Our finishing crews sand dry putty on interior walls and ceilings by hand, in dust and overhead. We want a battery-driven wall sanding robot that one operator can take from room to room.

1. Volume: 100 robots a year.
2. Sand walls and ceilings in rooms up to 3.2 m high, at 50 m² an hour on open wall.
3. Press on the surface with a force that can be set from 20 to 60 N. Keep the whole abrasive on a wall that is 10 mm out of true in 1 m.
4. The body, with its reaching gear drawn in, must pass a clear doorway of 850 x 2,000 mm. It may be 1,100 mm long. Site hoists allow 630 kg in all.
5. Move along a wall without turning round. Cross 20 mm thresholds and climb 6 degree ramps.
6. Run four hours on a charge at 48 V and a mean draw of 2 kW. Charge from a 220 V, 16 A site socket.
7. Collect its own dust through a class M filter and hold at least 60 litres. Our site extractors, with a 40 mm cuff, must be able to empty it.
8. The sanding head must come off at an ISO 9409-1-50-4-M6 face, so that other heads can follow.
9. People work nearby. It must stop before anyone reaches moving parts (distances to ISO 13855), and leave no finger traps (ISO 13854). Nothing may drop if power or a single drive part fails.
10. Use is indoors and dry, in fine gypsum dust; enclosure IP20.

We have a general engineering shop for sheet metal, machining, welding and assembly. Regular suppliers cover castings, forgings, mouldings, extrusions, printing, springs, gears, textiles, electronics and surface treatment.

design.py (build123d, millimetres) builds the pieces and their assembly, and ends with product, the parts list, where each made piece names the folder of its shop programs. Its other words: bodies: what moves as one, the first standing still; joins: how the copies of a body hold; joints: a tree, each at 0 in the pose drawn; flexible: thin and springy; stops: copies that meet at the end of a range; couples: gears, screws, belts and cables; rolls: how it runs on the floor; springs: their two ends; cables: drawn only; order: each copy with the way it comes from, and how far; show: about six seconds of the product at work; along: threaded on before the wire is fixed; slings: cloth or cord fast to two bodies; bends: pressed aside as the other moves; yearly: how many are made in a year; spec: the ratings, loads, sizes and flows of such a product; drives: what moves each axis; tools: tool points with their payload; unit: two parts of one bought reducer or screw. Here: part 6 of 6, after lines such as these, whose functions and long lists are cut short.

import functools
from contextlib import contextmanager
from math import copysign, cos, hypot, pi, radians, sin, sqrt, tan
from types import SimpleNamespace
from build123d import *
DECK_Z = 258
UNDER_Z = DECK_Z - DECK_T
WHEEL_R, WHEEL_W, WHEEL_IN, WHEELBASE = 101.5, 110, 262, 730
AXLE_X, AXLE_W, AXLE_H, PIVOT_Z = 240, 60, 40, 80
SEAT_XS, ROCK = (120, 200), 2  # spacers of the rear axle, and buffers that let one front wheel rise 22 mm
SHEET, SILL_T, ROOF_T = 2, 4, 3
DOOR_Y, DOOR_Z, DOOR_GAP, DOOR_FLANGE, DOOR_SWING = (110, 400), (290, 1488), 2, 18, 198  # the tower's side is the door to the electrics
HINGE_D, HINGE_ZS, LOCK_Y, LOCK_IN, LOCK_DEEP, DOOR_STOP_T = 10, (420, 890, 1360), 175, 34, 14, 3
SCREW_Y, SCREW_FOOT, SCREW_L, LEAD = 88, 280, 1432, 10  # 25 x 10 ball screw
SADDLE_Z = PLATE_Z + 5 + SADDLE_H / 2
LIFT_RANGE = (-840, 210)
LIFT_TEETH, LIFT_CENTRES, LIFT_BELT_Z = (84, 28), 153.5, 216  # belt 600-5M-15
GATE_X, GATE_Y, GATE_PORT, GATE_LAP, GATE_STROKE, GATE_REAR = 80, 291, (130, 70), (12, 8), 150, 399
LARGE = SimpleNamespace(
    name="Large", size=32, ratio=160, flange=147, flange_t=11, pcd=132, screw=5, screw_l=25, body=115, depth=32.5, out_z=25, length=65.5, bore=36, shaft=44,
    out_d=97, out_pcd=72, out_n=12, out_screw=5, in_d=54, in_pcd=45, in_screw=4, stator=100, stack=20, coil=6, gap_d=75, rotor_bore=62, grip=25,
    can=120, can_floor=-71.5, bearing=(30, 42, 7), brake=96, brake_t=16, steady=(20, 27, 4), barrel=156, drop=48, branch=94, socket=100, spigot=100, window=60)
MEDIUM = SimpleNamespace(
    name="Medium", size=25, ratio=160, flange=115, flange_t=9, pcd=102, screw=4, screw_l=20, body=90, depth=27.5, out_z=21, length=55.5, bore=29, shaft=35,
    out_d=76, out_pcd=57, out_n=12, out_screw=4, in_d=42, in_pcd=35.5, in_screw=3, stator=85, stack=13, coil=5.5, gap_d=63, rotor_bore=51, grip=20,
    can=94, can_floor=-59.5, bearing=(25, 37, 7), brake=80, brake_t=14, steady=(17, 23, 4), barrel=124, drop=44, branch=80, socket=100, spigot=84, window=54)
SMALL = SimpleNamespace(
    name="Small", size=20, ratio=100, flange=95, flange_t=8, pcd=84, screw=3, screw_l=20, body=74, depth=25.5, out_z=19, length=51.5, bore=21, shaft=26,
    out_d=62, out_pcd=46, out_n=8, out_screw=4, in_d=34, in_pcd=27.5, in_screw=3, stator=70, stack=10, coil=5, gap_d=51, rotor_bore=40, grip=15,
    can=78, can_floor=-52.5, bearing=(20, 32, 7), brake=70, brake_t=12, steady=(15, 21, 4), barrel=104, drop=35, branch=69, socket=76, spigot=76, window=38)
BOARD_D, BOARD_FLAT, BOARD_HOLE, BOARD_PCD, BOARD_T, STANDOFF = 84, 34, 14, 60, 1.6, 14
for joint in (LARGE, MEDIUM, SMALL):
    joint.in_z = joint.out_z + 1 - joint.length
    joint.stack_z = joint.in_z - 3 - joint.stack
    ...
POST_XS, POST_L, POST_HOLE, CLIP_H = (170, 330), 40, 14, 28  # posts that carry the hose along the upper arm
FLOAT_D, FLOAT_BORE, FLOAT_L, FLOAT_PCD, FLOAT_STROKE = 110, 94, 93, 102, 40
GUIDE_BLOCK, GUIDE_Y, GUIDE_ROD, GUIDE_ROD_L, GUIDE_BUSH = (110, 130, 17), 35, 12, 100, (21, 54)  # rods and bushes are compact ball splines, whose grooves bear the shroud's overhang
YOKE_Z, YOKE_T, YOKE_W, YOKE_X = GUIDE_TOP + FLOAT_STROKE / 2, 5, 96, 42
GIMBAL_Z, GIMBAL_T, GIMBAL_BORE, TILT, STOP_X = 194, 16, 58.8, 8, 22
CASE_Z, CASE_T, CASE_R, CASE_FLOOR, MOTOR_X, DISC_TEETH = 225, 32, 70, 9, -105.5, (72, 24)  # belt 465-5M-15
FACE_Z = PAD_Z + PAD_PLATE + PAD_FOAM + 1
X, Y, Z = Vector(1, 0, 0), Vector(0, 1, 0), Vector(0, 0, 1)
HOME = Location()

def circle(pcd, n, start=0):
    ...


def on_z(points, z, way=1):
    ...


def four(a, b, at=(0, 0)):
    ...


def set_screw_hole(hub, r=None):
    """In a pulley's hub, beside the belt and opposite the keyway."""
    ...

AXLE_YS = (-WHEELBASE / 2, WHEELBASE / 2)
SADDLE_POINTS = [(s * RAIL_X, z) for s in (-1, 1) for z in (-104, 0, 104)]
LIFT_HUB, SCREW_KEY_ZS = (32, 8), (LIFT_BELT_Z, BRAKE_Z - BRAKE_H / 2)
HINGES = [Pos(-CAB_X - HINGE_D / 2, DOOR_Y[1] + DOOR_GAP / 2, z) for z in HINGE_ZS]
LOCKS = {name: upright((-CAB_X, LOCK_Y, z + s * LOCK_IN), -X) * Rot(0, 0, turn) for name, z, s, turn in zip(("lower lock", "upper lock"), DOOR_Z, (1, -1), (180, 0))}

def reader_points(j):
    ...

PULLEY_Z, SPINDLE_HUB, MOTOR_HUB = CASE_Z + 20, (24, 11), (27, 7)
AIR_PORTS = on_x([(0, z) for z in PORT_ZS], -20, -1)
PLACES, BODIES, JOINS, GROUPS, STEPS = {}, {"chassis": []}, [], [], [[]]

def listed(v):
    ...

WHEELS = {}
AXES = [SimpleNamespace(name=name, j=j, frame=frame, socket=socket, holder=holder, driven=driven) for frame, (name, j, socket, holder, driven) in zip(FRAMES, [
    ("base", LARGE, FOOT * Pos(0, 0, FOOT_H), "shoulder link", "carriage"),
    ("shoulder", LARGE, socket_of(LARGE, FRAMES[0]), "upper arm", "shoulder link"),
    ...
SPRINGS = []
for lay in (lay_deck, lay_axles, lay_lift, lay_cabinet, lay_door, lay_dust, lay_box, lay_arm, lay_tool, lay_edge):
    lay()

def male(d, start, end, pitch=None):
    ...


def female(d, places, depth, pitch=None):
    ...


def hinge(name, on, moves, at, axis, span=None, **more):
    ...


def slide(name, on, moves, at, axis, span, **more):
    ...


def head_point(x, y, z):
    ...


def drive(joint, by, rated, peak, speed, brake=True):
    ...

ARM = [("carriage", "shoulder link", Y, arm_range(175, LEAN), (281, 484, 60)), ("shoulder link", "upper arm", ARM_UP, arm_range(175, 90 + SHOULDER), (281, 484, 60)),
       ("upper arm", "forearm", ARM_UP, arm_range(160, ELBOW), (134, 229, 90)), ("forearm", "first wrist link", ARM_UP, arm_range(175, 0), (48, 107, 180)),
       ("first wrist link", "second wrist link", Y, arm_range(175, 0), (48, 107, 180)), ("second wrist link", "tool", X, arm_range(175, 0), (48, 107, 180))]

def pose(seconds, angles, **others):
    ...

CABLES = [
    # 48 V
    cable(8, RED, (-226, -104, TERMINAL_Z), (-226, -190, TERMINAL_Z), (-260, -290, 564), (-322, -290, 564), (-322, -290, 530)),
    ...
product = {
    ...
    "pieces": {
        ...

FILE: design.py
        "Ball screw": {"bought": "ball screw with nut and catch nut 25 x 10, thread 1432 long, 29 kN", "material": "bearing steel", "finish": "bright steel", "grams": 5300},
        "Ball nut": {"bought": "ball screw with nut and catch nut 25 x 10, thread 1432 long, 29 kN", "material": "bearing steel", "finish": "grey steel", "grams": 572},
        "Catch nut": {"bought": "ball screw with nut and catch nut 25 x 10, thread 1432 long, 29 kN", "material": "bronze", "finish": "bronze", "grams": 335},
        "Fixed support": {"bought": "ball screw support FK20, paired angular contact bearings 7204", "material": "steel", "finish": "blackened steel", "grams": 950},
        "Fixed support rings": {"bought": "ball screw support FK20, paired angular contact bearings 7204", "material": "bearing steel", "finish": "steel", "grams": 200},
        "Floating support": {"bought": "ball screw support FF20, ball bearing 6204", "material": "steel", "finish": "blackened steel", "grams": 430},
        "Floating support ring": {"bought": "ball screw support FF20, ball bearing 6204", "material": "bearing steel", "finish": "steel", "grams": 35},
        "Saddle": {"folder": "saddle", "material": "aluminium 6061-T6", "finish": "aluminium"},
        "Nut block": {"folder": "nut_block", "material": "aluminium 6061-T6", "finish": "aluminium"},
        "Carriage plate": {"folder": "carriage_plate", "material": "aluminium 6061-T6", "finish": "#a29c8a paint"},
        "Chain arm": {"folder": "chain_arm", "material": "mild steel S235", "finish": "#3a3a3a paint"},
        "Energy chain": {"bought": "energy chain 140 x 56, bend radius 70, with end brackets and strain relief", "material": "PA6", "finish": "#262626 plastic", "grams": 2550},
        "Lower bellows": {"bought": "way bellows 164 x 30, 23 pleats", "material": "fabric", "finish": "#1e1e1e fabric", "grams": 450},
        "Upper bellows": {"bought": "way bellows 164 x 30, 26 pleats", "material": "fabric", "finish": "#1e1e1e fabric", "grams": 400},
        "Motor plate": {"folder": "motor_plate", "material": "mild steel S235", "finish": "zinc steel"},
        "Lift servo": {"bought": "servo motor 48 V 750 W, 2.4 N m, 3000 rpm, brake 3.2 N m, absolute encoder", "material": "aluminium and steel", "finish": "black paint", "grams": 3200},
        "Lift servo cover": {"bought": "servo motor 48 V 750 W, 2.4 N m, 3000 rpm, brake 3.2 N m, absolute encoder", "material": "PA6", "finish": "black plastic", "grams": 100},
        "Lift servo shaft": {"bought": "servo motor 48 V 750 W, 2.4 N m, 3000 rpm, brake 3.2 N m, absolute encoder", "material": "steel", "finish": "steel", "grams": 180},
        "Lift motor pulley": {"bought": "timing pulley HTD 5M-15, 28 teeth, two flanges, bore 19, keyway, hub with set screw", "material": "steel", "finish": "steel", "grams": 170, "threads": female(4, set_screw_hole(LIFT_HUB), 6.5)},
        "Screw pulley": {"bought": "timing pulley HTD 5M-15, 84 teeth, no flange, bore 17, keyway, hub with set screw", "material": "aluminium", "finish": "aluminium", "grams": 660, "threads": female(4, set_screw_hole(LIFT_HUB), 7.5)},
        "Lift belt": {"bought": "timing belt HTD 600-5M-15", "material": "rubber CR", "finish": "black rubber", "grams": 35},
        "Brake bracket": {"folder": "brake_bracket", "material": "mild steel S235", "finish": "zinc steel"},
        "Screw brake": {"bought": "spring-applied brake 4 N m, 24 V, bore 17 with keyway, 84 x 25", "material": "steel", "finish": "blackened steel", "grams": 720},
        "Screw brake disc": {"bought": "spring-applied brake 4 N m, 24 V, bore 17 with keyway, 84 x 25", "material": "friction lining on steel", "finish": "brown", "grams": 110},
        "Cabinet sill": {"folder": "cabinet_sill", "material": "mild steel S235", "finish": "#f58ab0 paint"},
        "Cabinet left": {"folder": "cabinet_left", "material": "steel DC01", "finish": "#f58ab0 paint"},
        "Cabinet door": {"folder": "cabinet_door", "material": "steel DC01", "finish": "#f58ab0 paint"},
        "Door stop": {"folder": "door_stop", "material": "mild steel S235", "finish": "#f58ab0 paint"},
        "Hinge pin": {"bought": "weld-on lift-off hinge 10 x 60, half with the pin", "material": "steel", "finish": "#f58ab0 paint", "grams": 28},
        "Hinge socket": {"bought": "weld-on lift-off hinge 10 x 60, half with the socket", "material": "steel", "finish": "#f58ab0 paint", "grams": 20},
        "Door lock": {"bought": "quarter-turn cabinet lock, 22 mm neck, 8 mm square key", "material": "zinc", "finish": "black paint", "grams": 35, "threads": [male(22, (0, 0, 0), (0, 0, -LOCK_DEEP), 1)]},
        "Door lock insert": {"bought": "quarter-turn cabinet lock, 22 mm neck, 8 mm square key", "material": "zinc", "finish": "chrome", "grams": 14, "threads": female(5, on_z([(0, 0)], -LOCK_DEEP - 2.9, -1), 8)},
        "Lock cam": {"bought": "offset cam for a quarter-turn cabinet lock, 32 long", "material": "steel", "finish": "zinc steel", "grams": 25},
        "Cabinet right": {"folder": "cabinet_right", "material": "steel DC01", "finish": "#f58ab0 paint"},
        "Cabinet roof": {"folder": "cabinet_roof", "material": "mild steel S235", "finish": "#f58ab0 paint"},
        "Rear panel": {"folder": "rear_panel", "material": "steel DC01", "finish": "#f58ab0 paint"},
        "Cabinet fan": {"bought": "fan 120 x 25, 24 V 6 W, with filter and guard", "material": "PBT", "finish": "black plastic", "grams": 190, "threads": female(4, on_z(four(52.5, 52.5), -SHEET), 8)},
        "Top housing": {"folder": "top_housing", "material": "steel DC01", "finish": "#f58ab0 paint"},
        "Top end": {"folder": "top_end", "material": "steel DC01", "finish": "#f58ab0 paint"},
        "Top rear": {"folder": "top_rear", "material": "steel DC01", "finish": "#f58ab0 paint"},
        "Tab": {"folder": "tab", "material": "mild steel S235", "finish": "#f58ab0 paint"},
        "Lidar hood": {"folder": "lidar_hood", "material": "PETG", "finish": "#f58ab0 plastic"},
        "Hood screw": {"bought": "TAPPING 4.2x16"},
        "Lidar": {"bought": "navigation lidar 24 V, 270 degrees, 25 m", "material": "aluminium", "finish": "#8b8d8c paint", "grams": 500},
        "Lidar window": {"bought": "navigation lidar 24 V, 270 degrees, 25 m", "material": "PC", "finish": "#111111 plastic", "grams": 350},
        "Socket cup": {"folder": "socket_cup", "material": "PA12", "finish": "#d8407c plastic"},
        "Shallow cup": {"folder": "shallow_cup", "material": "PA12", "finish": "#d8407c plastic"},
        "Button cup": {"folder": "button_cup", "material": "PA12", "finish": "#f58ab0 plastic"},
        "Grip cup": {"folder": "grip_cup", "material": "PA12", "finish": "#8a5a68 plastic"},
        "Push button": {"bought": "push button 22 mm, 24 V, lit", "material": "PA6", "finish": "#6a1420 plastic", "grams": 35, "threads": [male(22, (0, 0, 0), (0, 0, -14), 1)]},
        "Piezo button": {"bought": "piezo push button 22 mm, 24 V, lit, 14 deep, with lead", "material": "aluminium", "finish": "#6a1420 paint", "grams": 25, "threads": [male(22, (0, 0, 0), (0, 0, -14), 1)]},
        "Charging socket": {"bought": "charging inlet 220 V 16 A with cap, 22 mm neck", "material": "PA6", "finish": "#7a1030 plastic", "grams": 60, "threads": [male(22, (0, 0, 0), (0, 0, -14), 1)]},
        "Pendant socket": {"bought": "circular socket for the service pendant, 22 mm neck, with cap", "material": "brass", "finish": "steel", "grams": 60, "threads": [male(22, (0, 0, 0), (0, 0, -10), 1)]},
        "Key switch": {"bought": "key switch 22 mm, 24 V", "material": "PA6", "finish": "black plastic", "grams": 60, "threads": [male(22, (0, 0, 0), (0, 0, -14), 1)]},
        "Emergency stop button": {"bought": "emergency stop button 22 mm, mushroom 40, twist release, 2 NC", "material": "PA6", "finish": "red plastic", "grams": 70, "threads": [male(22, (0, 0, 0), (0, 0, -14), 1)]},
        "Stop plate": {"bought": "legend plate 72 x 72 for a stop button", "material": "ABS", "finish": "#a5341c plastic", "grams": 6},
        "Panel nut": {"bought": "panel nut M22 x 1", "material": "PA6", "finish": "black plastic", "grams": 3, "threads": female(22, [HOME], 5, 1)},
        "Service flap": {"bought": "service socket with lockable flap 130 x 130, IP65", "material": "PC", "finish": "#bdbfb9 plastic", "grams": 260},
        "Flap lock": {"bought": "service socket with lockable flap 130 x 130, IP65", "material": "zinc", "finish": "black plastic", "grams": 25},
        "Isolator": {"bought": "battery isolator switch 48 V 200 A", "material": "PA6", "finish": "#e8e4e2 plastic", "grams": 420},
        "Box wall": {"folder": "box_wall", "material": "steel DC01", "finish": "#f58ab0 paint"},
        "Box skirt left": {"folder": "box_skirt_left", "material": "steel DC01", "finish": "#f58ab0 paint"},
        "Box skirt right": {"folder": "box_skirt_right", "material": "steel DC01", "finish": "#f58ab0 paint"},
        "Box sill": {"folder": "box_sill", "material": "mild steel S235", "finish": "#f58ab0 paint"},
        "Box strap": {"folder": "box_strap", "material": "mild steel S235", "finish": "#f58ab0 paint"},
        "Box lid": {"folder": "box_lid", "material": "ABS", "finish": "#f58ab0 plastic"},
        "Lid brush": {"bought": "strip brush with an edge clip for 4 mm, 298 long, bristles 65", "material": "PA6", "finish": "#b9b4b6 plastic", "grams": 45, "flexible": True},
        "Battery": {"bought": "lithium iron phosphate battery 48 V 173 Ah with management on CAN, protection, thermistor and a fused charge port", "material": "cells in steel", "finish": "dark grey paint", "grams": 75000},
        "Bin front": {"folder": "bin_front", "material": "steel DC01", "finish": "#77797a paint"},
        "Bin back": {"folder": "bin_back", "material": "steel DC01", "finish": "#77797a paint"},
        "Bin end": {"folder": "bin_end", "material": "steel DC01", "finish": "#77797a paint"},
        "Bin stay": {"folder": "bin_stay", "material": "steel DC01", "finish": "#77797a paint"},
        "Hopper plate left": {"folder": "hopper_plate_left", "material": "steel DC01", "finish": "#77797a paint"},
        "Hopper plate right": {"folder": "hopper_plate_right", "material": "steel DC01", "finish": "#77797a paint"},
        "Bin pocket": {"bought": "butt-weld pipe cap 60.3 x 2.9", "material": "steel", "finish": "#77797a paint", "grams": 190},
        "Bin hatch": {"folder": "bin_hatch", "material": "steel DC01", "finish": "#f58ab0 paint"},
        "Hatch gasket": {"folder": "hatch_gasket", "material": "foam", "finish": "black foam"},
        "Thumb screw": {"bought": "knurled thumb screw DIN 464 M5 x 12", "material": "steel", "finish": "zinc steel", "grams": 15, "threads": [male(5, (0, 0, 0), (0, 0, -12))]},
        "Vibrator": {"bought": "hopper vibrator 24 V 12 W, 100 N", "material": "cased unit", "finish": "dark grey paint", "grams": 380},
        "Bin riser": {"folder": "bin_riser", "material": "steel DC01", "finish": "#77797a paint"},
        "Riser floor": {"folder": "riser_floor", "material": "steel DC01", "finish": "#77797a paint"},
        "Bin floor": {"folder": "bin_floor", "material": "mild steel S235", "finish": "#77797a paint"},
        "Bin lid": {"folder": "bin_lid", "material": "mild steel S235", "finish": "#77797a paint"},
        "Inlet stub": {"folder": "inlet_stub", "material": "mild steel S235", "finish": "#77797a paint"},
        "Gate seal": {"folder": "gate_seal", "material": "felt", "finish": "#8d8a84 felt"},
        "Hose elbow": {"bought": "antistatic hose elbow 40, 90 degrees, with clips", "material": "TPU", "finish": "black rubber", "grams": 90},
        "Gate": {"folder": "gate", "material": "stainless steel 304", "finish": "stainless steel"},
        "Gate guide": {"folder": "gate_guide", "material": "mild steel S235", "finish": "zinc steel"},
        "Gate actuator": {"bought": "linear actuator 24 V 200 N, stroke 150, with end switches and potentiometer", "material": "aluminium", "finish": "aluminium", "grams": 850},
        "Gate actuator rod": {"bought": "linear actuator 24 V 200 N, stroke 150, with end switches and potentiometer", "material": "stainless steel", "finish": "steel", "grams": 200},
        "Filter cartridge": {"bought": "pleated polyester filter cartridge 150 x 260, class M, with gaskets on both faces of its flange and a 24 V shaker", "material": "polyester on steel", "finish": "white fabric", "grams": 1600},
        "Blower": {"bought": "brushless vacuum blower 48 V 800 W with driver, speed input and silencer", "material": "aluminium", "finish": "dark grey paint", "grams": 3200},
        "Exhaust sleeve": {"bought": "rubber pipe sleeve 45 with a collar for a 54 mm hole in 2 mm sheet", "material": "rubber EPDM", "finish": "black rubber", "grams": 35},
        "Electrical panel": {"folder": "electrical_panel", "material": "galvanised steel DX51D", "finish": "zinc steel"},
        "Wheel drive": {"bought": "two-axis servo drive 48 V, 2 x 30 A peak, brake outputs, safe torque off", "material": "cased unit", "finish": "black paint", "grams": 1300},
        "Lift drive": {"bought": "servo drive 48 V, 60 A peak, brake output, safe torque off", "material": "cased unit", "finish": "black paint", "grams": 800},
        "Spindle drive": {"bought": "brushless motor drive 48 V, 50 A peak, safe torque off", "material": "cased unit", "finish": "black paint", "grams": 800},
        "Arm controller": {"bought": "robot arm controller 48 V 1.5 kW, CAN bus, two-channel safe stop input, safety-rated reach limit", "material": "cased unit", "finish": "grey paint", "grams": 5500},
        "Computer": {"bought": "industrial computer 24 V 60 W with wireless link", "material": "cased unit", "finish": "aluminium", "grams": 2200},
        "Safety controller": {"bought": "safety controller 24 V, two channels, with input and output modules", "material": "cased unit", "finish": "yellow plastic", "grams": 700},
        "Converter": {"bought": "DC converter 48 V to 24 V 20 A", "material": "cased unit", "finish": "aluminium", "grams": 900},
        "Dust converter": {"bought": "DC converter 48 V to 24 V 15 A", "material": "cased unit", "finish": "aluminium", "grams": 550},
        "Contactor": {"bought": "DC contactor 48 V 200 A, coil 24 V, with precharge and mirror contact", "material": "cased unit", "finish": "black plastic", "grams": 600},
        "Main fuse": {"bought": "fuse 58 V 100 A in holder", "material": "cased unit", "finish": "black plastic", "grams": 150},
        "Fuse block": {"bought": "fuse block 58 V with minus bar, six ways of 30 A and two of 15 A", "material": "cased unit", "finish": "black plastic", "grams": 300},
        "Mains breaker": {"bought": "residual current circuit breaker 230 V 16 A, 30 mA, two poles, in a case", "material": "cased unit", "finish": "#d0d0d4 plastic", "grams": 260},
        "Brake chopper": {"bought": "brake chopper 56 V 300 W with resistor", "material": "cased unit", "finish": "aluminium", "grams": 700},
        "Compressor": {"bought": "oil-free air compressor 24 V 120 W, 6 bar, with tank", "material": "cased unit", "finish": "grey paint", "grams": 3400},
        "Charger": {"bought": "sealed battery charger 220 V AC to 48 V, 3 kW, IP65, with CAN and a contact that opens on mains", "material": "cased unit", "finish": "black paint", "grams": 7000},
        "Tilt sensor": {"bought": "tilt sensor and inertial unit 24 V", "material": "cased unit", "finish": "black plastic", "grams": 90},
        "Arm junction box": {"bought": "junction box with keyed plugs, 48 V 30 A", "material": "cased unit", "finish": "#b9b4a6 paint", "grams": 220},
        "Side range sensor": {"bought": "laser range sensor 24 V, 2 m", "material": "cased unit", "finish": "#a06078 plastic", "grams": 40},
        "Safety scanner": {"bought": "safety laser scanner 24 V, 275 degrees, 3 m protective field, PL d", "material": "cased unit", "finish": "#1c1416 plastic", "grams": 450},
        "Wall scanner": {"bought": "measuring laser scanner 24 V, 270 degrees, 10 m", "material": "cased unit", "finish": "#1c1416 plastic", "grams": 350},
        "Hatch switch": {"bought": "coded safety switch 24 V, two channels, 12 mm, PL e", "material": "cased unit", "finish": "red plastic", "grams": 40},
        "Hatch key": {"bought": "coded actuator for a safety switch", "material": "cased unit", "finish": "red plastic", "grams": 15},
        "Pressure regulator": {"bought": "proportional pressure regulator 24 V, 0 to 5 bar, two ports", "material": "cased unit", "finish": "white plastic", "grams": 420},
        "Head terminal box": {"bought": "sensor terminal box 24 V with load cell amplifier", "material": "cased unit", "finish": "#d0d0d4 plastic", "grams": 140},
        "Head converter": {"bought": "DC converter 36 to 75 V in, 24 V 1.25 A out, sealed, with CAN passed through", "material": "cased unit", "finish": "aluminium", "grams": 70},
        "Range sensor": {"bought": "laser range sensor 24 V, 10 m", "material": "cased unit", "finish": "#77797a plastic", "grams": 150},
        "Relay board": {"folder": "relay_board", "material": "FR4", "finish": "green"},
        "Relay board standoff": {"bought": "hexagon standoff M3 x 14, male and female", "material": "brass", "finish": "brass", "grams": 3, "threads": [male(3, (0, 0, 0), (0, 0, -5)), *female(3, [Pos(0, 0, STANDOFF)], 7)]},
        "Board standoff": {"bought": "hexagon standoff M3 x 14, male and female", "material": "brass", "finish": "brass", "grams": 3, "threads": [male(3, (0, 0, 0), (0, 0, -5)), *female(3, [Pos(0, 0, STANDOFF)], 7)]},
        "Large housing": {"folder": "large_housing", "material": "aluminium A356", "finish": "#9a9ba0 paint"},
        "Large cap": {"folder": "large_cap", "material": "PA12", "finish": "#1b7fb0 plastic"},
        "Large motor can": {"folder": "large_motor_can", "material": "aluminium 6061-T6", "finish": "aluminium"},
        "Large rotor shaft": {"folder": "large_rotor_shaft", "material": "aluminium 7075-T6", "finish": "aluminium"},
        "Large output flange": {"folder": "large_output_flange", "material": "aluminium 6061-T6", "finish": "aluminium"},
        "Large cable tube": {"folder": "large_cable_tube", "material": "aluminium 6061-T6", "finish": "aluminium"},
        "Large reducer": {"bought": "strain wave reducer, hollow unit 32, high-torque type, 160 to 1, 281 N m lasting, 484 N m peak, bore 36", "material": "alloy steel", "finish": "grey steel", "grams": 3060},
        "Large reducer output": {"bought": "strain wave reducer, hollow unit 32, high-torque type, 160 to 1, 281 N m lasting, 484 N m peak, bore 36", "material": "bearing steel", "finish": "bright steel", "grams": 900, "threads": female(LARGE.out_screw, on_z(circle(LARGE.out_pcd, LARGE.out_n), LARGE.out_z), 1.5 * LARGE.out_screw)},
        "Large reducer input": {"bought": "strain wave reducer, hollow unit 32, high-torque type, 160 to 1, 281 N m lasting, 484 N m peak, bore 36", "material": "alloy steel", "finish": "bright steel", "grams": 400, "threads": female(LARGE.in_screw, on_z(circle(LARGE.in_pcd, 6), LARGE.in_z, -1), 6)},
        "Large stator": {"bought": "frameless servo motor kit 48 V, stack 100 x 20, bore 62, 3.2 N m, Hall sensors", "material": "laminated silicon steel, potted copper", "finish": "copper", "grams": 640},
        "Large rotor": {"bought": "frameless servo motor kit 48 V, stack 100 x 20, bore 62, 3.2 N m, Hall sensors", "material": "steel ring with neodymium magnets", "finish": "nickel", "grams": 236},
        "Large brake": {"bought": "slim spring-applied brake 4 N m, 48 V, bore 30 with two flats, 96 x 16", "material": "steel", "finish": "blackened steel", "grams": 520, "threads": female(3, on_z(circle(BOARD_PCD, 3, 60) + reader_points(LARGE), LARGE.ring_z, -1), 6)},
        "Large brake disc": {"bought": "slim spring-applied brake 4 N m, 48 V, bore 30 with two flats, 96 x 16", "material": "friction lining on steel", "finish": "brown", "grams": 52},
        "Large motor encoder ring": {"bought": "magnetic encoder ring for the large motor shaft, 17 bit", "material": "steel and ferrite", "finish": "black", "grams": 12},
        "Large output encoder ring": {"bought": "magnetic encoder ring for the large output, absolute 20 bit", "material": "steel and ferrite", "finish": "black", "grams": 16},
        "Large joint seal": {"bought": "rotary dust lip seal, made to size by a seal maker, 102 x 148 x 5", "material": "rubber NBR", "finish": "black rubber", "grams": 25},
        "Medium housing": {"folder": "medium_housing", "material": "aluminium A356", "finish": "#9a9ba0 paint"},
        "Medium cap": {"folder": "medium_cap", "material": "PA12", "finish": "#1b7fb0 plastic"},
        "Medium motor can": {"folder": "medium_motor_can", "material": "aluminium 6061-T6", "finish": "aluminium"},
        "Medium rotor shaft": {"folder": "medium_rotor_shaft", "material": "aluminium 7075-T6", "finish": "aluminium"},
        "Medium output flange": {"folder": "medium_output_flange", "material": "aluminium 6061-T6", "finish": "aluminium"},
        "Medium cable tube": {"folder": "medium_cable_tube", "material": "aluminium 6061-T6", "finish": "aluminium"},
        "Medium reducer": {"bought": "strain wave reducer, hollow unit 25, high-torque type, 160 to 1, 140 N m lasting, 229 N m peak, bore 29", "material": "alloy steel", "finish": "grey steel", "grams": 1428},
        "Medium reducer output": {"bought": "strain wave reducer, hollow unit 25, high-torque type, 160 to 1, 140 N m lasting, 229 N m peak, bore 29", "material": "bearing steel", "finish": "bright steel", "grams": 420, "threads": female(MEDIUM.out_screw, on_z(circle(MEDIUM.out_pcd, MEDIUM.out_n), MEDIUM.out_z), 1.5 * MEDIUM.out_screw)},
        "Medium reducer input": {"bought": "strain wave reducer, hollow unit 25, high-torque type, 160 to 1, 140 N m lasting, 229 N m peak, bore 29", "material": "alloy steel", "finish": "bright steel", "grams": 200, "threads": female(MEDIUM.in_screw, on_z(circle(MEDIUM.in_pcd, 6), MEDIUM.in_z, -1), 6)},
        "Medium stator": {"bought": "frameless servo motor kit 48 V, stack 85 x 13, bore 51, 1.4 N m, Hall sensors", "material": "laminated silicon steel, potted copper", "finish": "copper", "grams": 336},
        "Medium rotor": {"bought": "frameless servo motor kit 48 V, stack 85 x 13, bore 51, 1.4 N m, Hall sensors", "material": "steel ring with neodymium magnets", "finish": "nickel", "grams": 120},
        "Medium brake": {"bought": "slim spring-applied brake 2 N m, 48 V, bore 25 with two flats, 80 x 14", "material": "steel", "finish": "blackened steel", "grams": 320, "threads": female(3, on_z(circle(BOARD_PCD, 3, 60) + reader_points(MEDIUM), MEDIUM.ring_z, -1), 6)},
        "Medium brake disc": {"bought": "slim spring-applied brake 2 N m, 48 V, bore 25 with two flats, 80 x 14", "material": "friction lining on steel", "finish": "brown", "grams": 32},
        "Medium motor encoder ring": {"bought": "magnetic encoder ring for the medium motor shaft, 17 bit", "material": "steel and ferrite", "finish": "black", "grams": 12},
        "Medium output encoder ring": {"bought": "magnetic encoder ring for the medium output, absolute 20 bit", "material": "steel and ferrite", "finish": "black", "grams": 16},
        "Medium joint seal": {"bought": "rotary dust lip seal, made to size by a seal maker, 81 x 116 x 5", "material": "rubber NBR", "finish": "black rubber", "grams": 25},
        "Small housing": {"folder": "small_housing", "material": "aluminium A356", "finish": "#9a9ba0 paint"},
        "Small cap": {"folder": "small_cap", "material": "PA12", "finish": "#1b7fb0 plastic"},
        "Small motor can": {"folder": "small_motor_can", "material": "aluminium 6061-T6", "finish": "aluminium"},
        "Small rotor shaft": {"folder": "small_rotor_shaft", "material": "aluminium 7075-T6", "finish": "aluminium"},
        "Small output flange": {"folder": "small_output_flange", "material": "aluminium 6061-T6", "finish": "aluminium"},
        "Small cable tube": {"folder": "small_cable_tube", "material": "aluminium 6061-T6", "finish": "aluminium"},
        "Small reducer": {"bought": "strain wave reducer, hollow unit 20, high-torque type, 100 to 1, 64 N m lasting, 107 N m peak, bore 21", "material": "alloy steel", "finish": "grey steel", "grams": 938},
        "Small reducer output": {"bought": "strain wave reducer, hollow unit 20, high-torque type, 100 to 1, 64 N m lasting, 107 N m peak, bore 21", "material": "bearing steel", "finish": "bright steel", "grams": 276, "threads": female(SMALL.out_screw, on_z(circle(SMALL.out_pcd, SMALL.out_n), SMALL.out_z), 1.5 * SMALL.out_screw)},
        "Small reducer input": {"bought": "strain wave reducer, hollow unit 20, high-torque type, 100 to 1, 64 N m lasting, 107 N m peak, bore 21", "material": "alloy steel", "finish": "bright steel", "grams": 120, "threads": female(SMALL.in_screw, on_z(circle(SMALL.in_pcd, 6), SMALL.in_z, -1), 6)},
        "Small stator": {"bought": "frameless servo motor kit 48 V, stack 70 x 10, bore 40, 0.75 N m, Hall sensors", "material": "laminated silicon steel, potted copper", "finish": "copper", "grams": 195},
        "Small rotor": {"bought": "frameless servo motor kit 48 V, stack 70 x 10, bore 40, 0.75 N m, Hall sensors", "material": "steel ring with neodymium magnets", "finish": "nickel", "grams": 72},
        "Small brake": {"bought": "slim spring-applied brake 1 N m, 48 V, bore 20 with two flats, 70 x 12", "material": "steel", "finish": "blackened steel", "grams": 200, "threads": female(3, on_z(circle(BOARD_PCD, 3, 60) + reader_points(SMALL), SMALL.ring_z, -1), 6)},
        "Small brake disc": {"bought": "slim spring-applied brake 1 N m, 48 V, bore 20 with two flats, 70 x 12", "material": "friction lining on steel", "finish": "brown", "grams": 20},
        "Small motor encoder ring": {"bought": "magnetic encoder ring for the small motor shaft, 17 bit", "material": "steel and ferrite", "finish": "black", "grams": 12},
        "Small output encoder ring": {"bought": "magnetic encoder ring for the small output, absolute 20 bit", "material": "steel and ferrite", "finish": "black", "grams": 16},
        "Small joint seal": {"bought": "rotary dust lip seal, made to size by a seal maker, 67 x 96 x 5", "material": "rubber NBR", "finish": "black rubber", "grams": 25},
        "Encoder reader": {"bought": "two-track magnetic encoder reader 3.3 V, SPI", "material": "PBT", "finish": "black plastic", "grams": 4},
        "Drive board": {"folder": "drive_board", "material": "FR4", "finish": "green"},
        "Arm foot": {"folder": "arm_foot", "material": "aluminium 6061-T6", "finish": "#aeb6bc aluminium"},
        "Foot dowel": {"bought": "ISO2338 8x24"},
        "Tool dowel": {"bought": "ISO2338 6x12"},
        "Socket dowel": {"bought": "ISO2338 4x12"},
        "Upper arm tube": {"folder": "upper_arm_tube", "material": "aluminium 6061-T6", "finish": "aluminium"},
        "Forearm tube": {"folder": "forearm_tube", "material": "aluminium 6061-T6", "finish": "aluminium"},
        "Elbow corner": {"folder": "elbow_corner", "material": "aluminium A356", "finish": "#9a9ba0 paint"},
        "Tool flange": {"folder": "tool_flange", "material": "aluminium 6061-T6", "finish": "aluminium"},
        "Hose clamp": {"bought": "robot hose clamp for a 78 tube, with sliding holders for a 40 hose and a cable bundle", "material": "PA6", "finish": "#6d6a66 plastic", "grams": 80},
        "Hose post": {"bought": "hexagon standoff M5 x 40, male and female", "material": "steel", "finish": "zinc steel", "grams": 16, "threads": [male(5, (0, 0, 0), (0, 0, -7)), *female(5, [Pos(0, 0, POST_L)], 7)]},
        "Hose clip": {"bought": "sliding holder for a 40 hose, with an eye for a cable bundle, M5", "material": "PA6", "finish": "#6d6a66 plastic", "grams": 16},
        "Wall clip": {"bought": "holder for a 40 hose, M5", "material": "PA6", "finish": "#6d6a66 plastic", "grams": 11},
        "Shoulder sleeve left": {"folder": "shoulder_sleeve_left", "material": "fabric", "finish": "#c6c3bc fabric"},
        "Shoulder sleeve right": {"folder": "shoulder_sleeve_right", "material": "fabric", "finish": "#c6c3bc fabric"},
        "Upper arm sleeve left": {"folder": "upper_arm_sleeve_left", "material": "fabric", "finish": "#c6c3bc fabric"},
        "Upper arm sleeve right": {"folder": "upper_arm_sleeve_right", "material": "fabric", "finish": "#c6c3bc fabric"},
        "Forearm sleeve left": {"folder": "forearm_sleeve_left", "material": "fabric", "finish": "#c6c3bc fabric"},
        "Forearm sleeve right": {"folder": "forearm_sleeve_right", "material": "fabric", "finish": "#c6c3bc fabric"},
        "Upper arm strap": {"bought": "hook and loop strap 8 x 400", "material": "fabric", "finish": "#8d8a84 fabric", "grams": 6},
        "Forearm strap": {"bought": "hook and loop strap 8 x 300", "material": "fabric", "finish": "#8d8a84 fabric", "grams": 5},
        "Base plate": {"folder": "base_plate", "material": "aluminium 6061-T6", "finish": "aluminium"},
        "Float housing": {"folder": "float_housing", "material": "aluminium 6061-T6", "finish": "aluminium"},
        "Guide block": {"folder": "guide_block", "material": "aluminium 6061-T6", "finish": "aluminium"},
        "Ball bush": {"bought": "compact ball spline 12 x 100, ends tapped M6 and M5, long sealed bush 21 x 54, static moment 32 N m", "material": "bearing steel", "finish": "steel", "grams": 67},
        "Float cylinder": {"bought": "compact air cylinder 25 x 45, double-acting, low friction, with position sensor", "material": "aluminium", "finish": "aluminium", "grams": 200, "threads": female(5, on_z(four(14, 14), FLOAT_L), 10) + female(5, AIR_PORTS, 5)},
        "Float cylinder rod": {"bought": "compact air cylinder 25 x 45, double-acting, low friction, with position sensor", "material": "steel", "finish": "chrome", "grams": 65, "threads": female(6, [Pos(0, 0, YOKE_Z - 14)], 10)},
        "Air fitting": {"bought": "push-in pneumatic fitting M5, 4 mm tube, straight, 10 bar", "material": "brass", "finish": "nickel", "grams": 4, "threads": [male(5, (0, 0, 0), (0, 0, -4))]},
        "Cable gland": {"bought": "GLAND M12"},
        "Load cell": {"bought": "tension and compression load cell 200 N, M6", "material": "stainless steel", "finish": "stainless steel", "grams": 45, "threads": [male(6, (0, 0, -14), (0, 0, -22)), *female(6, [HOME], 9)]},
        "Guide rod": {"bought": "compact ball spline 12 x 100, ends tapped M6 and M5, long sealed bush 21 x 54, static moment 32 N m", "material": "hardened shaft steel", "finish": "chrome", "grams": 85,
                      "threads": female(6, [HOME], 14) + female(5, on_z([(0, 0)], -GUIDE_ROD_L, -1), 12)},
        "Float buffer": {"bought": "polyurethane buffer ring 20 x 5, 90 Shore A, push fit on a 12 shaft", "material": "polyurethane rubber", "finish": "black rubber", "grams": 1.2},
        "Float washer": {"bought": "countersunk shaft end washer 5.5 x 20 x 3", "material": "steel C45", "finish": "blackened steel", "grams": 6},
        "Sensor shelf": {"folder": "sensor_shelf", "material": "aluminium 5052-H32", "finish": "aluminium"},
        "Valve shelf": {"folder": "valve_shelf", "material": "aluminium 5052-H32", "finish": "aluminium"},
        "Yoke": {"folder": "yoke", "material": "aluminium 5052-H32", "finish": "aluminium"},
        "Yoke bush": {"bought": "dry-running polymer flanged bush 8 x 10 x 5.5, flange 15 x 1", "material": "PA6-GF30", "finish": "#3a3a3a plastic", "grams": 0.4},
        "Gimbal bush": {"bought": "dry-running polymer plain bush 8 x 10 x 5", "material": "PA6-GF30", "finish": "#3a3a3a plastic", "grams": 1},
        "Gimbal ring": {"folder": "gimbal_ring", "material": "aluminium 6061-T6", "finish": "aluminium"},
        "Inner gimbal pin": {"bought": "ISO2338 8x24"},
        "Outer gimbal pin": {"bought": "ISO2338 8x20"},
        "Gimbal stop pin": {"bought": "ISO2338 6x20"},
        "Spindle housing": {"folder": "spindle_housing", "material": "aluminium 6061-T6", "finish": "aluminium"},
        "Spring plate": {"folder": "spring_plate", "material": "aluminium 5052-H32", "finish": "aluminium"},
        "Gimbal spring": {"folder": "gimbal_spring", "material": "spring steel", "finish": "blackened steel"},
        "Lower gimbal spring": {"folder": "lower_gimbal_spring", "material": "spring steel", "finish": "blackened steel"},
        "Spring pilot": {"bought": "spacer 5.3 x 17 x 4", "material": "POM", "finish": "black plastic", "grams": 1},
        "Spindle": {"folder": "spindle", "material": "steel C45", "finish": "blackened steel"},
        "Spindle circlip": {"bought": "circlip DIN 471 17 x 1", "material": "spring steel", "finish": "blackened steel", "grams": 1, "flexible": True},
        "Spindle seal": {"bought": "V-ring seal VA-18, for shafts of 17 to 19", "material": "rubber NBR", "finish": "black rubber", "grams": 1},
        "Shaft key": {"bought": "parallel key DIN 6885 A 5 x 5 x 14", "material": "steel C45", "finish": "steel", "grams": 3},
        "Nut M5": {"bought": "ISO4032 M5"},
        "Drive case": {"folder": "drive_case", "material": "aluminium 6061-T6", "finish": "#8c8a84 aluminium"},
        "Sanding motor": {"bought": "brushless servo motor 48 V 750 W, 2.4 N m, 3000 rpm, encoder", "material": "aluminium and steel", "finish": "#55565c paint", "grams": 1900},
        "Sanding motor cover": {"bought": "brushless servo motor 48 V 750 W, 2.4 N m, 3000 rpm, encoder", "material": "PA6", "finish": "#3d66b0 plastic", "grams": 50},
        "Sanding motor shaft": {"bought": "brushless servo motor 48 V 750 W, 2.4 N m, 3000 rpm, encoder", "material": "steel", "finish": "steel", "grams": 80},
        "Sanding motor pulley": {"bought": "timing pulley HTD 5M-15, 24 teeth, one flange on the hub's side, bore 14, keyway, hub with set screw", "material": "aluminium", "finish": "aluminium", "grams": 50, "threads": female(4, set_screw_hole(MOTOR_HUB), 6.5)},
        "Spindle pulley": {"bought": "timing pulley HTD 5M-15, 72 teeth, one flange opposite the hub, bore 17, keyway, hub", "material": "aluminium", "finish": "aluminium", "grams": 470},
        "Spindle belt": {"bought": "timing belt HTD 465-5M-15", "material": "rubber CR", "finish": "black rubber", "grams": 27},
        "Shroud": {"folder": "shroud", "material": "aluminium 5052-H32", "finish": "#e6e4e2 paint"},
        "Hose port": {"folder": "hose_port", "material": "aluminium 6061-T6", "finish": "aluminium"},
        "Hose cuff": {"bought": "antistatic hose cuff 40 with clip", "material": "TPU", "finish": "black rubber", "grams": 45},
        "Shroud band": {"bought": "rubber bumper profile 26 x 7, closed ring 400", "material": "rubber EPDM", "finish": "#4b4b4b rubber", "grams": 200},
        "Brush ring": {"bought": "nylon strip brush ring 400, bristles 22", "material": "PA6", "finish": "#1c1c1c plastic", "grams": 130},
        "Pad hub": {"folder": "pad_hub", "material": "aluminium 6061-T6", "finish": "aluminium"},
        "Hub washer": {"bought": "hardened support washer DIN 988 14 x 20 x 2", "material": "spring steel", "finish": "steel", "grams": 2.5},
        "Pad washer": {"bought": "thick washer 6.4 x 24 x 3", "material": "steel", "finish": "zinc steel", "grams": 10},
        "Tube grommet": {"bought": "rubber grommet for a 12 mm hole in 3 mm sheet, bore 8", "material": "rubber EPDM", "finish": "black rubber", "grams": 1},
        "Roof grommet": {"bought": "rubber grommet for a 40 mm hole in 3 mm sheet, bore 34", "material": "rubber EPDM", "finish": "black rubber", "grams": 4},
        "Mast grommet": {"bought": "rubber grommet for a 20 mm hole in 12 mm plate, bore 15", "material": "rubber EPDM", "finish": "black rubber", "grams": 3},
        "Deck grommet": {"bought": "rubber grommet for a 50 mm hole in 16 mm plate, bore 44", "material": "rubber EPDM", "finish": "black rubber", "grams": 12},
        "Tower edge trim": {"bought": "rubber edge trim for 2 mm sheet, 300 long", "material": "rubber EPDM", "finish": "black rubber", "grams": 8},
        "Chain edge trim": {"bought": "rubber edge trim for 2 mm sheet, 335 long", "material": "rubber EPDM", "finish": "black rubber", "grams": 9},
        "Duct edge trim": {"bought": "rubber edge trim for 3 mm sheet, 185 long", "material": "rubber EPDM", "finish": "black rubber", "grams": 6},
        "Clinch nut M4": {"bought": "CLINCH M4"},
        "Clinch nut M5": {"bought": "CLINCH M5"},
        "Earth washer": {"bought": "serrated lock washer DIN 6798 A 6.4", "material": "spring steel", "finish": "zinc steel", "grams": 0.3},
        "Earth terminal": {"bought": "insulated ring terminal for an M6 screw and 2.5 mm2", "material": "copper", "finish": "tin", "grams": 1},
        "Pad plate": {"folder": "pad_plate", "material": "aluminium 5052-H32", "finish": "aluminium"},
        "Pad foam": {"folder": "pad_foam", "material": "foam", "finish": "#d8c060 foam"},
        "Abrasive disc": {"bought": "perforated abrasive disc 350, P180, loop back", "material": "card", "finish": "#c9b79a paper", "grams": 60},
        "Button screw M4x8": {"bought": "ISO7380 M4x8"},
        "Button screw M4x8, thread lock": {"bought": "ISO7380 M4x8"},
        "Button screw M5x8, thread lock": {"bought": "ISO7380 M5x8"},
        "Cap screw M3x6": {"bought": "ISO4762 M3x6"},
        "Cap screw M3x10, thread lock": {"bought": "ISO4762 M3x10"},
        "Cap screw M3x12": {"bought": "ISO4762 M3x12"},
        "Cap screw M3x20, thread lock": {"bought": "ISO4762 M3x20"},
        "Cap screw M3x25, thread lock": {"bought": "ISO4762 M3x25"},
        "Cap screw M4x6, thread lock": {"bought": "ISO4762 M4x6"},
        "Cap screw M4x8, thread lock": {"bought": "ISO4762 M4x8"},
        "Cap screw M4x10, thread lock": {"bought": "ISO4762 M4x10"},
        "Cap screw M4x12, thread lock": {"bought": "ISO4762 M4x12"},
        "Cap screw M4x14, thread lock": {"bought": "ISO4762 M4x14"},
        "Cap screw M4x16, thread lock": {"bought": "ISO4762 M4x16"},
        "Cap screw M4x20, thread lock": {"bought": "ISO4762 M4x20"},
        "Cap screw M4x30, thread lock": {"bought": "ISO4762 M4x30"},
        "Cap screw M5x10, thread lock": {"bought": "ISO4762 M5x10"},
        "Cap screw M5x12, thread lock": {"bought": "ISO4762 M5x12"},
        "Cap screw M5x14, thread lock": {"bought": "ISO4762 M5x14"},
        "Cap screw M5x16, thread lock": {"bought": "ISO4762 M5x16"},
        "Cap screw M5x18, thread lock": {"bought": "ISO4762 M5x18"},
        "Cap screw M5x20, thread lock": {"bought": "ISO4762 M5x20"},
        "Cap screw M5x25, thread lock": {"bought": "ISO4762 M5x25"},
        "Cap screw M6x12, thread lock": {"bought": "ISO4762 M6x12"},
        "Cap screw M6x14, thread lock": {"bought": "ISO4762 M6x14"},
        "Cap screw M6x16": {"bought": "ISO4762 M6x16"},
        "Cap screw M6x16, thread lock": {"bought": "ISO4762 M6x16"},
        "Cap screw M6x20, thread lock": {"bought": "ISO4762 M6x20"},
        "Cap screw M6x22, thread lock": {"bought": "ISO4762 M6x22"},
        "Cap screw M6x25, thread lock": {"bought": "ISO4762 M6x25"},
        "Cap screw M6x45, thread lock": {"bought": "ISO4762 M6x45"},
        "Cap screw M8x16, thread lock": {"bought": "ISO4762 M8x16"},
        "Cap screw M8x22, thread lock": {"bought": "ISO4762 M8x22"},
        "Cap screw M8x25, thread lock": {"bought": "ISO4762 M8x25"},
        "Cap screw M10x35, thread lock": {"bought": "ISO4762 M10x35"},
        "Countersunk screw M5x12, thread lock": {"bought": "ISO10642 M5x12"},
        "Countersunk screw M6x16, thread lock": {"bought": "ISO10642 M6x16"},
        "Countersunk screw M8x30, thread lock": {"bought": "ISO10642 M8x30"},
        "Countersunk screw M10x25, thread lock": {"bought": "ISO10642 M10x25"},
        "Countersunk screw M10x45, thread lock": {"bought": "ISO10642 M10x45"},
        "Countersunk screw M10x70, thread lock": {"bought": "ISO10642 M10x70"},
        "Set screw M4x5, thread lock": {"bought": "ISO4026 M4x5"},
    },
    "bodies": BODIES,
    "joins": JOINS,

    "joints": [
        # The front axle rocks only where the floor is uneven
        hinge("axle rock", "chassis", "front axle", (0, AXLE_YS[0], WHEEL_R + PIVOT_Z), Y, (-ROCK, ROCK), holds_by="load"),
        *(hinge(name, wheel.on, name, wheel.at, X) for name, wheel in WHEELS.items()),
        slide("lift", "chassis", "carriage", (0, SCREW_Y, SADDLE_Z), Z, LIFT_RANGE),
        hinge("lift screw", "chassis", "lift screw", (0, SCREW_Y, SCREW_FOOT), Z),
        hinge("lift motor", "chassis", "lift motor", (LIFT_CENTRES, SCREW_Y, UNDER_Z), Z),
        *(hinge(axis.name, on, moves, axis.frame.position, way, span) for axis, (on, moves, way, span, _) in zip(AXES, ARM)),
        *(hinge(axis.name + " rotor", axis.holder, axis.name + " rotor", axis.frame.position, way if axis.holder == on else -way) for axis, (on, _, way, _, _) in zip(AXES, ARM)),
        slide("float", "tool", "yoke", head_point(0, 0, YOKE_Z), X, (-FLOAT_STROKE / 2, FLOAT_STROKE / 2)),
        # Four preloaded springs carry the shroud's overhang and centre the gimbal, and the wall tilts it
        hinge("gimbal yaw", "yoke", "gimbal", head_point(0, 0, GIMBAL_Z), Z, (-TILT, TILT), holds_by="load"),
        hinge("gimbal pitch", "gimbal", "shroud", head_point(0, 0, GIMBAL_Z), Y, (-TILT, TILT), holds_by="load"),
        hinge("disc", "shroud", "disc", head_point(0, 0, PULLEY_Z), X),
        hinge("sanding motor", "shroud", "sanding motor", head_point(MOTOR_X, 0, PULLEY_Z), X),
        slide("dust gate", "chassis", "gate", (GATE_X, GATE_Y, DECK_Z + 2), X, (0, GATE_STROKE)),
        hinge("door", "chassis", "door", HINGES[1].position, -Z, (0, DOOR_SWING), after={name: 90 for name in LOCKS}, holds_by="hand"),
        *(hinge(name, "door", name, place.position, X, holds_by="hand") for name, place in LOCKS.items()),
    ],
    "stops": [
        {"joint": "lift", "at": LIFT_RANGE[0], "between": ["Rail block-1", "End stop-2"]},
        {"joint": "lift", "at": LIFT_RANGE[1], "between": ["Rail block-2", "End stop-1"]},
        {"joint": "float", "at": -FLOAT_STROKE / 2, "between": ["Yoke-1", "Guide block-1"]},
        {"joint": "float", "at": FLOAT_STROKE / 2, "between": ["Float buffer-1", "Ball bush-1"]},
        *({"joint": "dust gate", "at": at, "between": ["Gate-1", "Gate guide-1"]} for at in (0, GATE_STROKE)),
        *({"joint": "axle rock", "at": s * ROCK, "between": [f"Axle buffer-{k}", "Deck plate-1"]} for s, k in ((1, 1), (-1, 2))),
        *({"joint": "gimbal yaw", "at": s * TILT, "between": ["Gimbal stop pin-1", "Yoke-1"]} for s in (-1, 1)),
        *({"joint": "gimbal pitch", "at": s * TILT, "between": ["Spindle housing-1", "Gimbal ring-1"]} for s in (-1, 1)),
    ],
    "couples": [
        *({"follows": axis.name + " rotor", "drive": axis.name, "ratio": -axis.j.ratio, "between": [axis.gear[2], axis.gear[1]], "unit": True} for axis in AXES),
        {"follows": "lift screw", "drive": "lift", "ratio": -360 / LEAD, "between": ["Ball screw-1", "Ball nut-1"], "unit": True},
        {"follows": "lift motor", "drive": "lift screw", "between": ["Lift motor pulley-1", "Screw pulley-1"], "belt": "Lift belt-1"},
        {"follows": "sanding motor", "drive": "disc", "between": ["Sanding motor pulley-1", "Spindle pulley-1"], "belt": "Spindle belt-1"},
    ],
    "drives": [
        *(drive(name, wheel.motor, 50, 120, 282) for name, wheel in WHEELS.items()),
        drive("lift", ["Lift servo-1", "Lift servo shaft-1"], 3800, 10000, 150),
        *(drive(axis.name, axis.motor, *row[4]) for axis, row in zip(AXES, ARM)),
        drive("float", ["Float cylinder-1", "Float cylinder rod-1"], 200, 240, 100, False),
        drive("disc", ["Sanding motor-1", "Sanding motor shaft-1"], 6.8, 20, 6000, False),
        drive("dust gate", ["Gate actuator-1", "Gate actuator rod-1"], 200, 250, 20),  # its brake is a self-locking screw
    ],
    "tools": [{"on": "Abrasive disc-1", "at": listed(head_point(100, 0, FACE_Z)), "payload_kg": 3}],  # an estimate for caked dust and the pull of the hose, on top of the head
    "rolls": {"along": [0, 1, 0], "wheels": [[name, *wheel.rollers] for name, wheel in WHEELS.items()]},
    "springs": SPRINGS,
    "slings": [[copy, "chassis", "carriage"] for copy in ("Lower bellows-1", "Upper bellows-1", "Energy chain-1")],
    "bends": [["Lid brush-1", copy] for copy in ("Carriage plate-1", "Saddle-1", *(f"Countersunk screw M10x45, thread lock-{k + 1}" for k in range(len(SADDLE_POINTS))))],
    "cables": CABLES,
    "order": GROUPS + STEPS[0],
    "show": [
        {"move": {"roll": -300, "float": -12, "disc": 900}, "seconds": 1},
        pose(1, (25, 8, -10, 2, -25, 10), lift=-140, float=12, disc=2700),
        pose(1, (25, 19, 2, -20, -25, 10), lift=-280, disc=4500),
        pose(1, (0, 12, 12, -25, 0, 0), lift=-420, disc=6300),
        pose(1, (-28, 19, 2, -20, 28, -15), lift=-550, disc=8100),
        pose(1.5, (-67, 28, -26, -2, -23, 0), lift=-340, float=-12, disc=9900),
        pose(1, (-67, 37, -21, -17, -23, 0), float=12, disc=11700),
    ],
    # The cabinet has open louvres; its filtered fan blows inward, so that the dust stays out
    "spec": {"grams": 550000, "volts": 48, "watts": 2000, "run_hours": 4, "ip": 20},
}
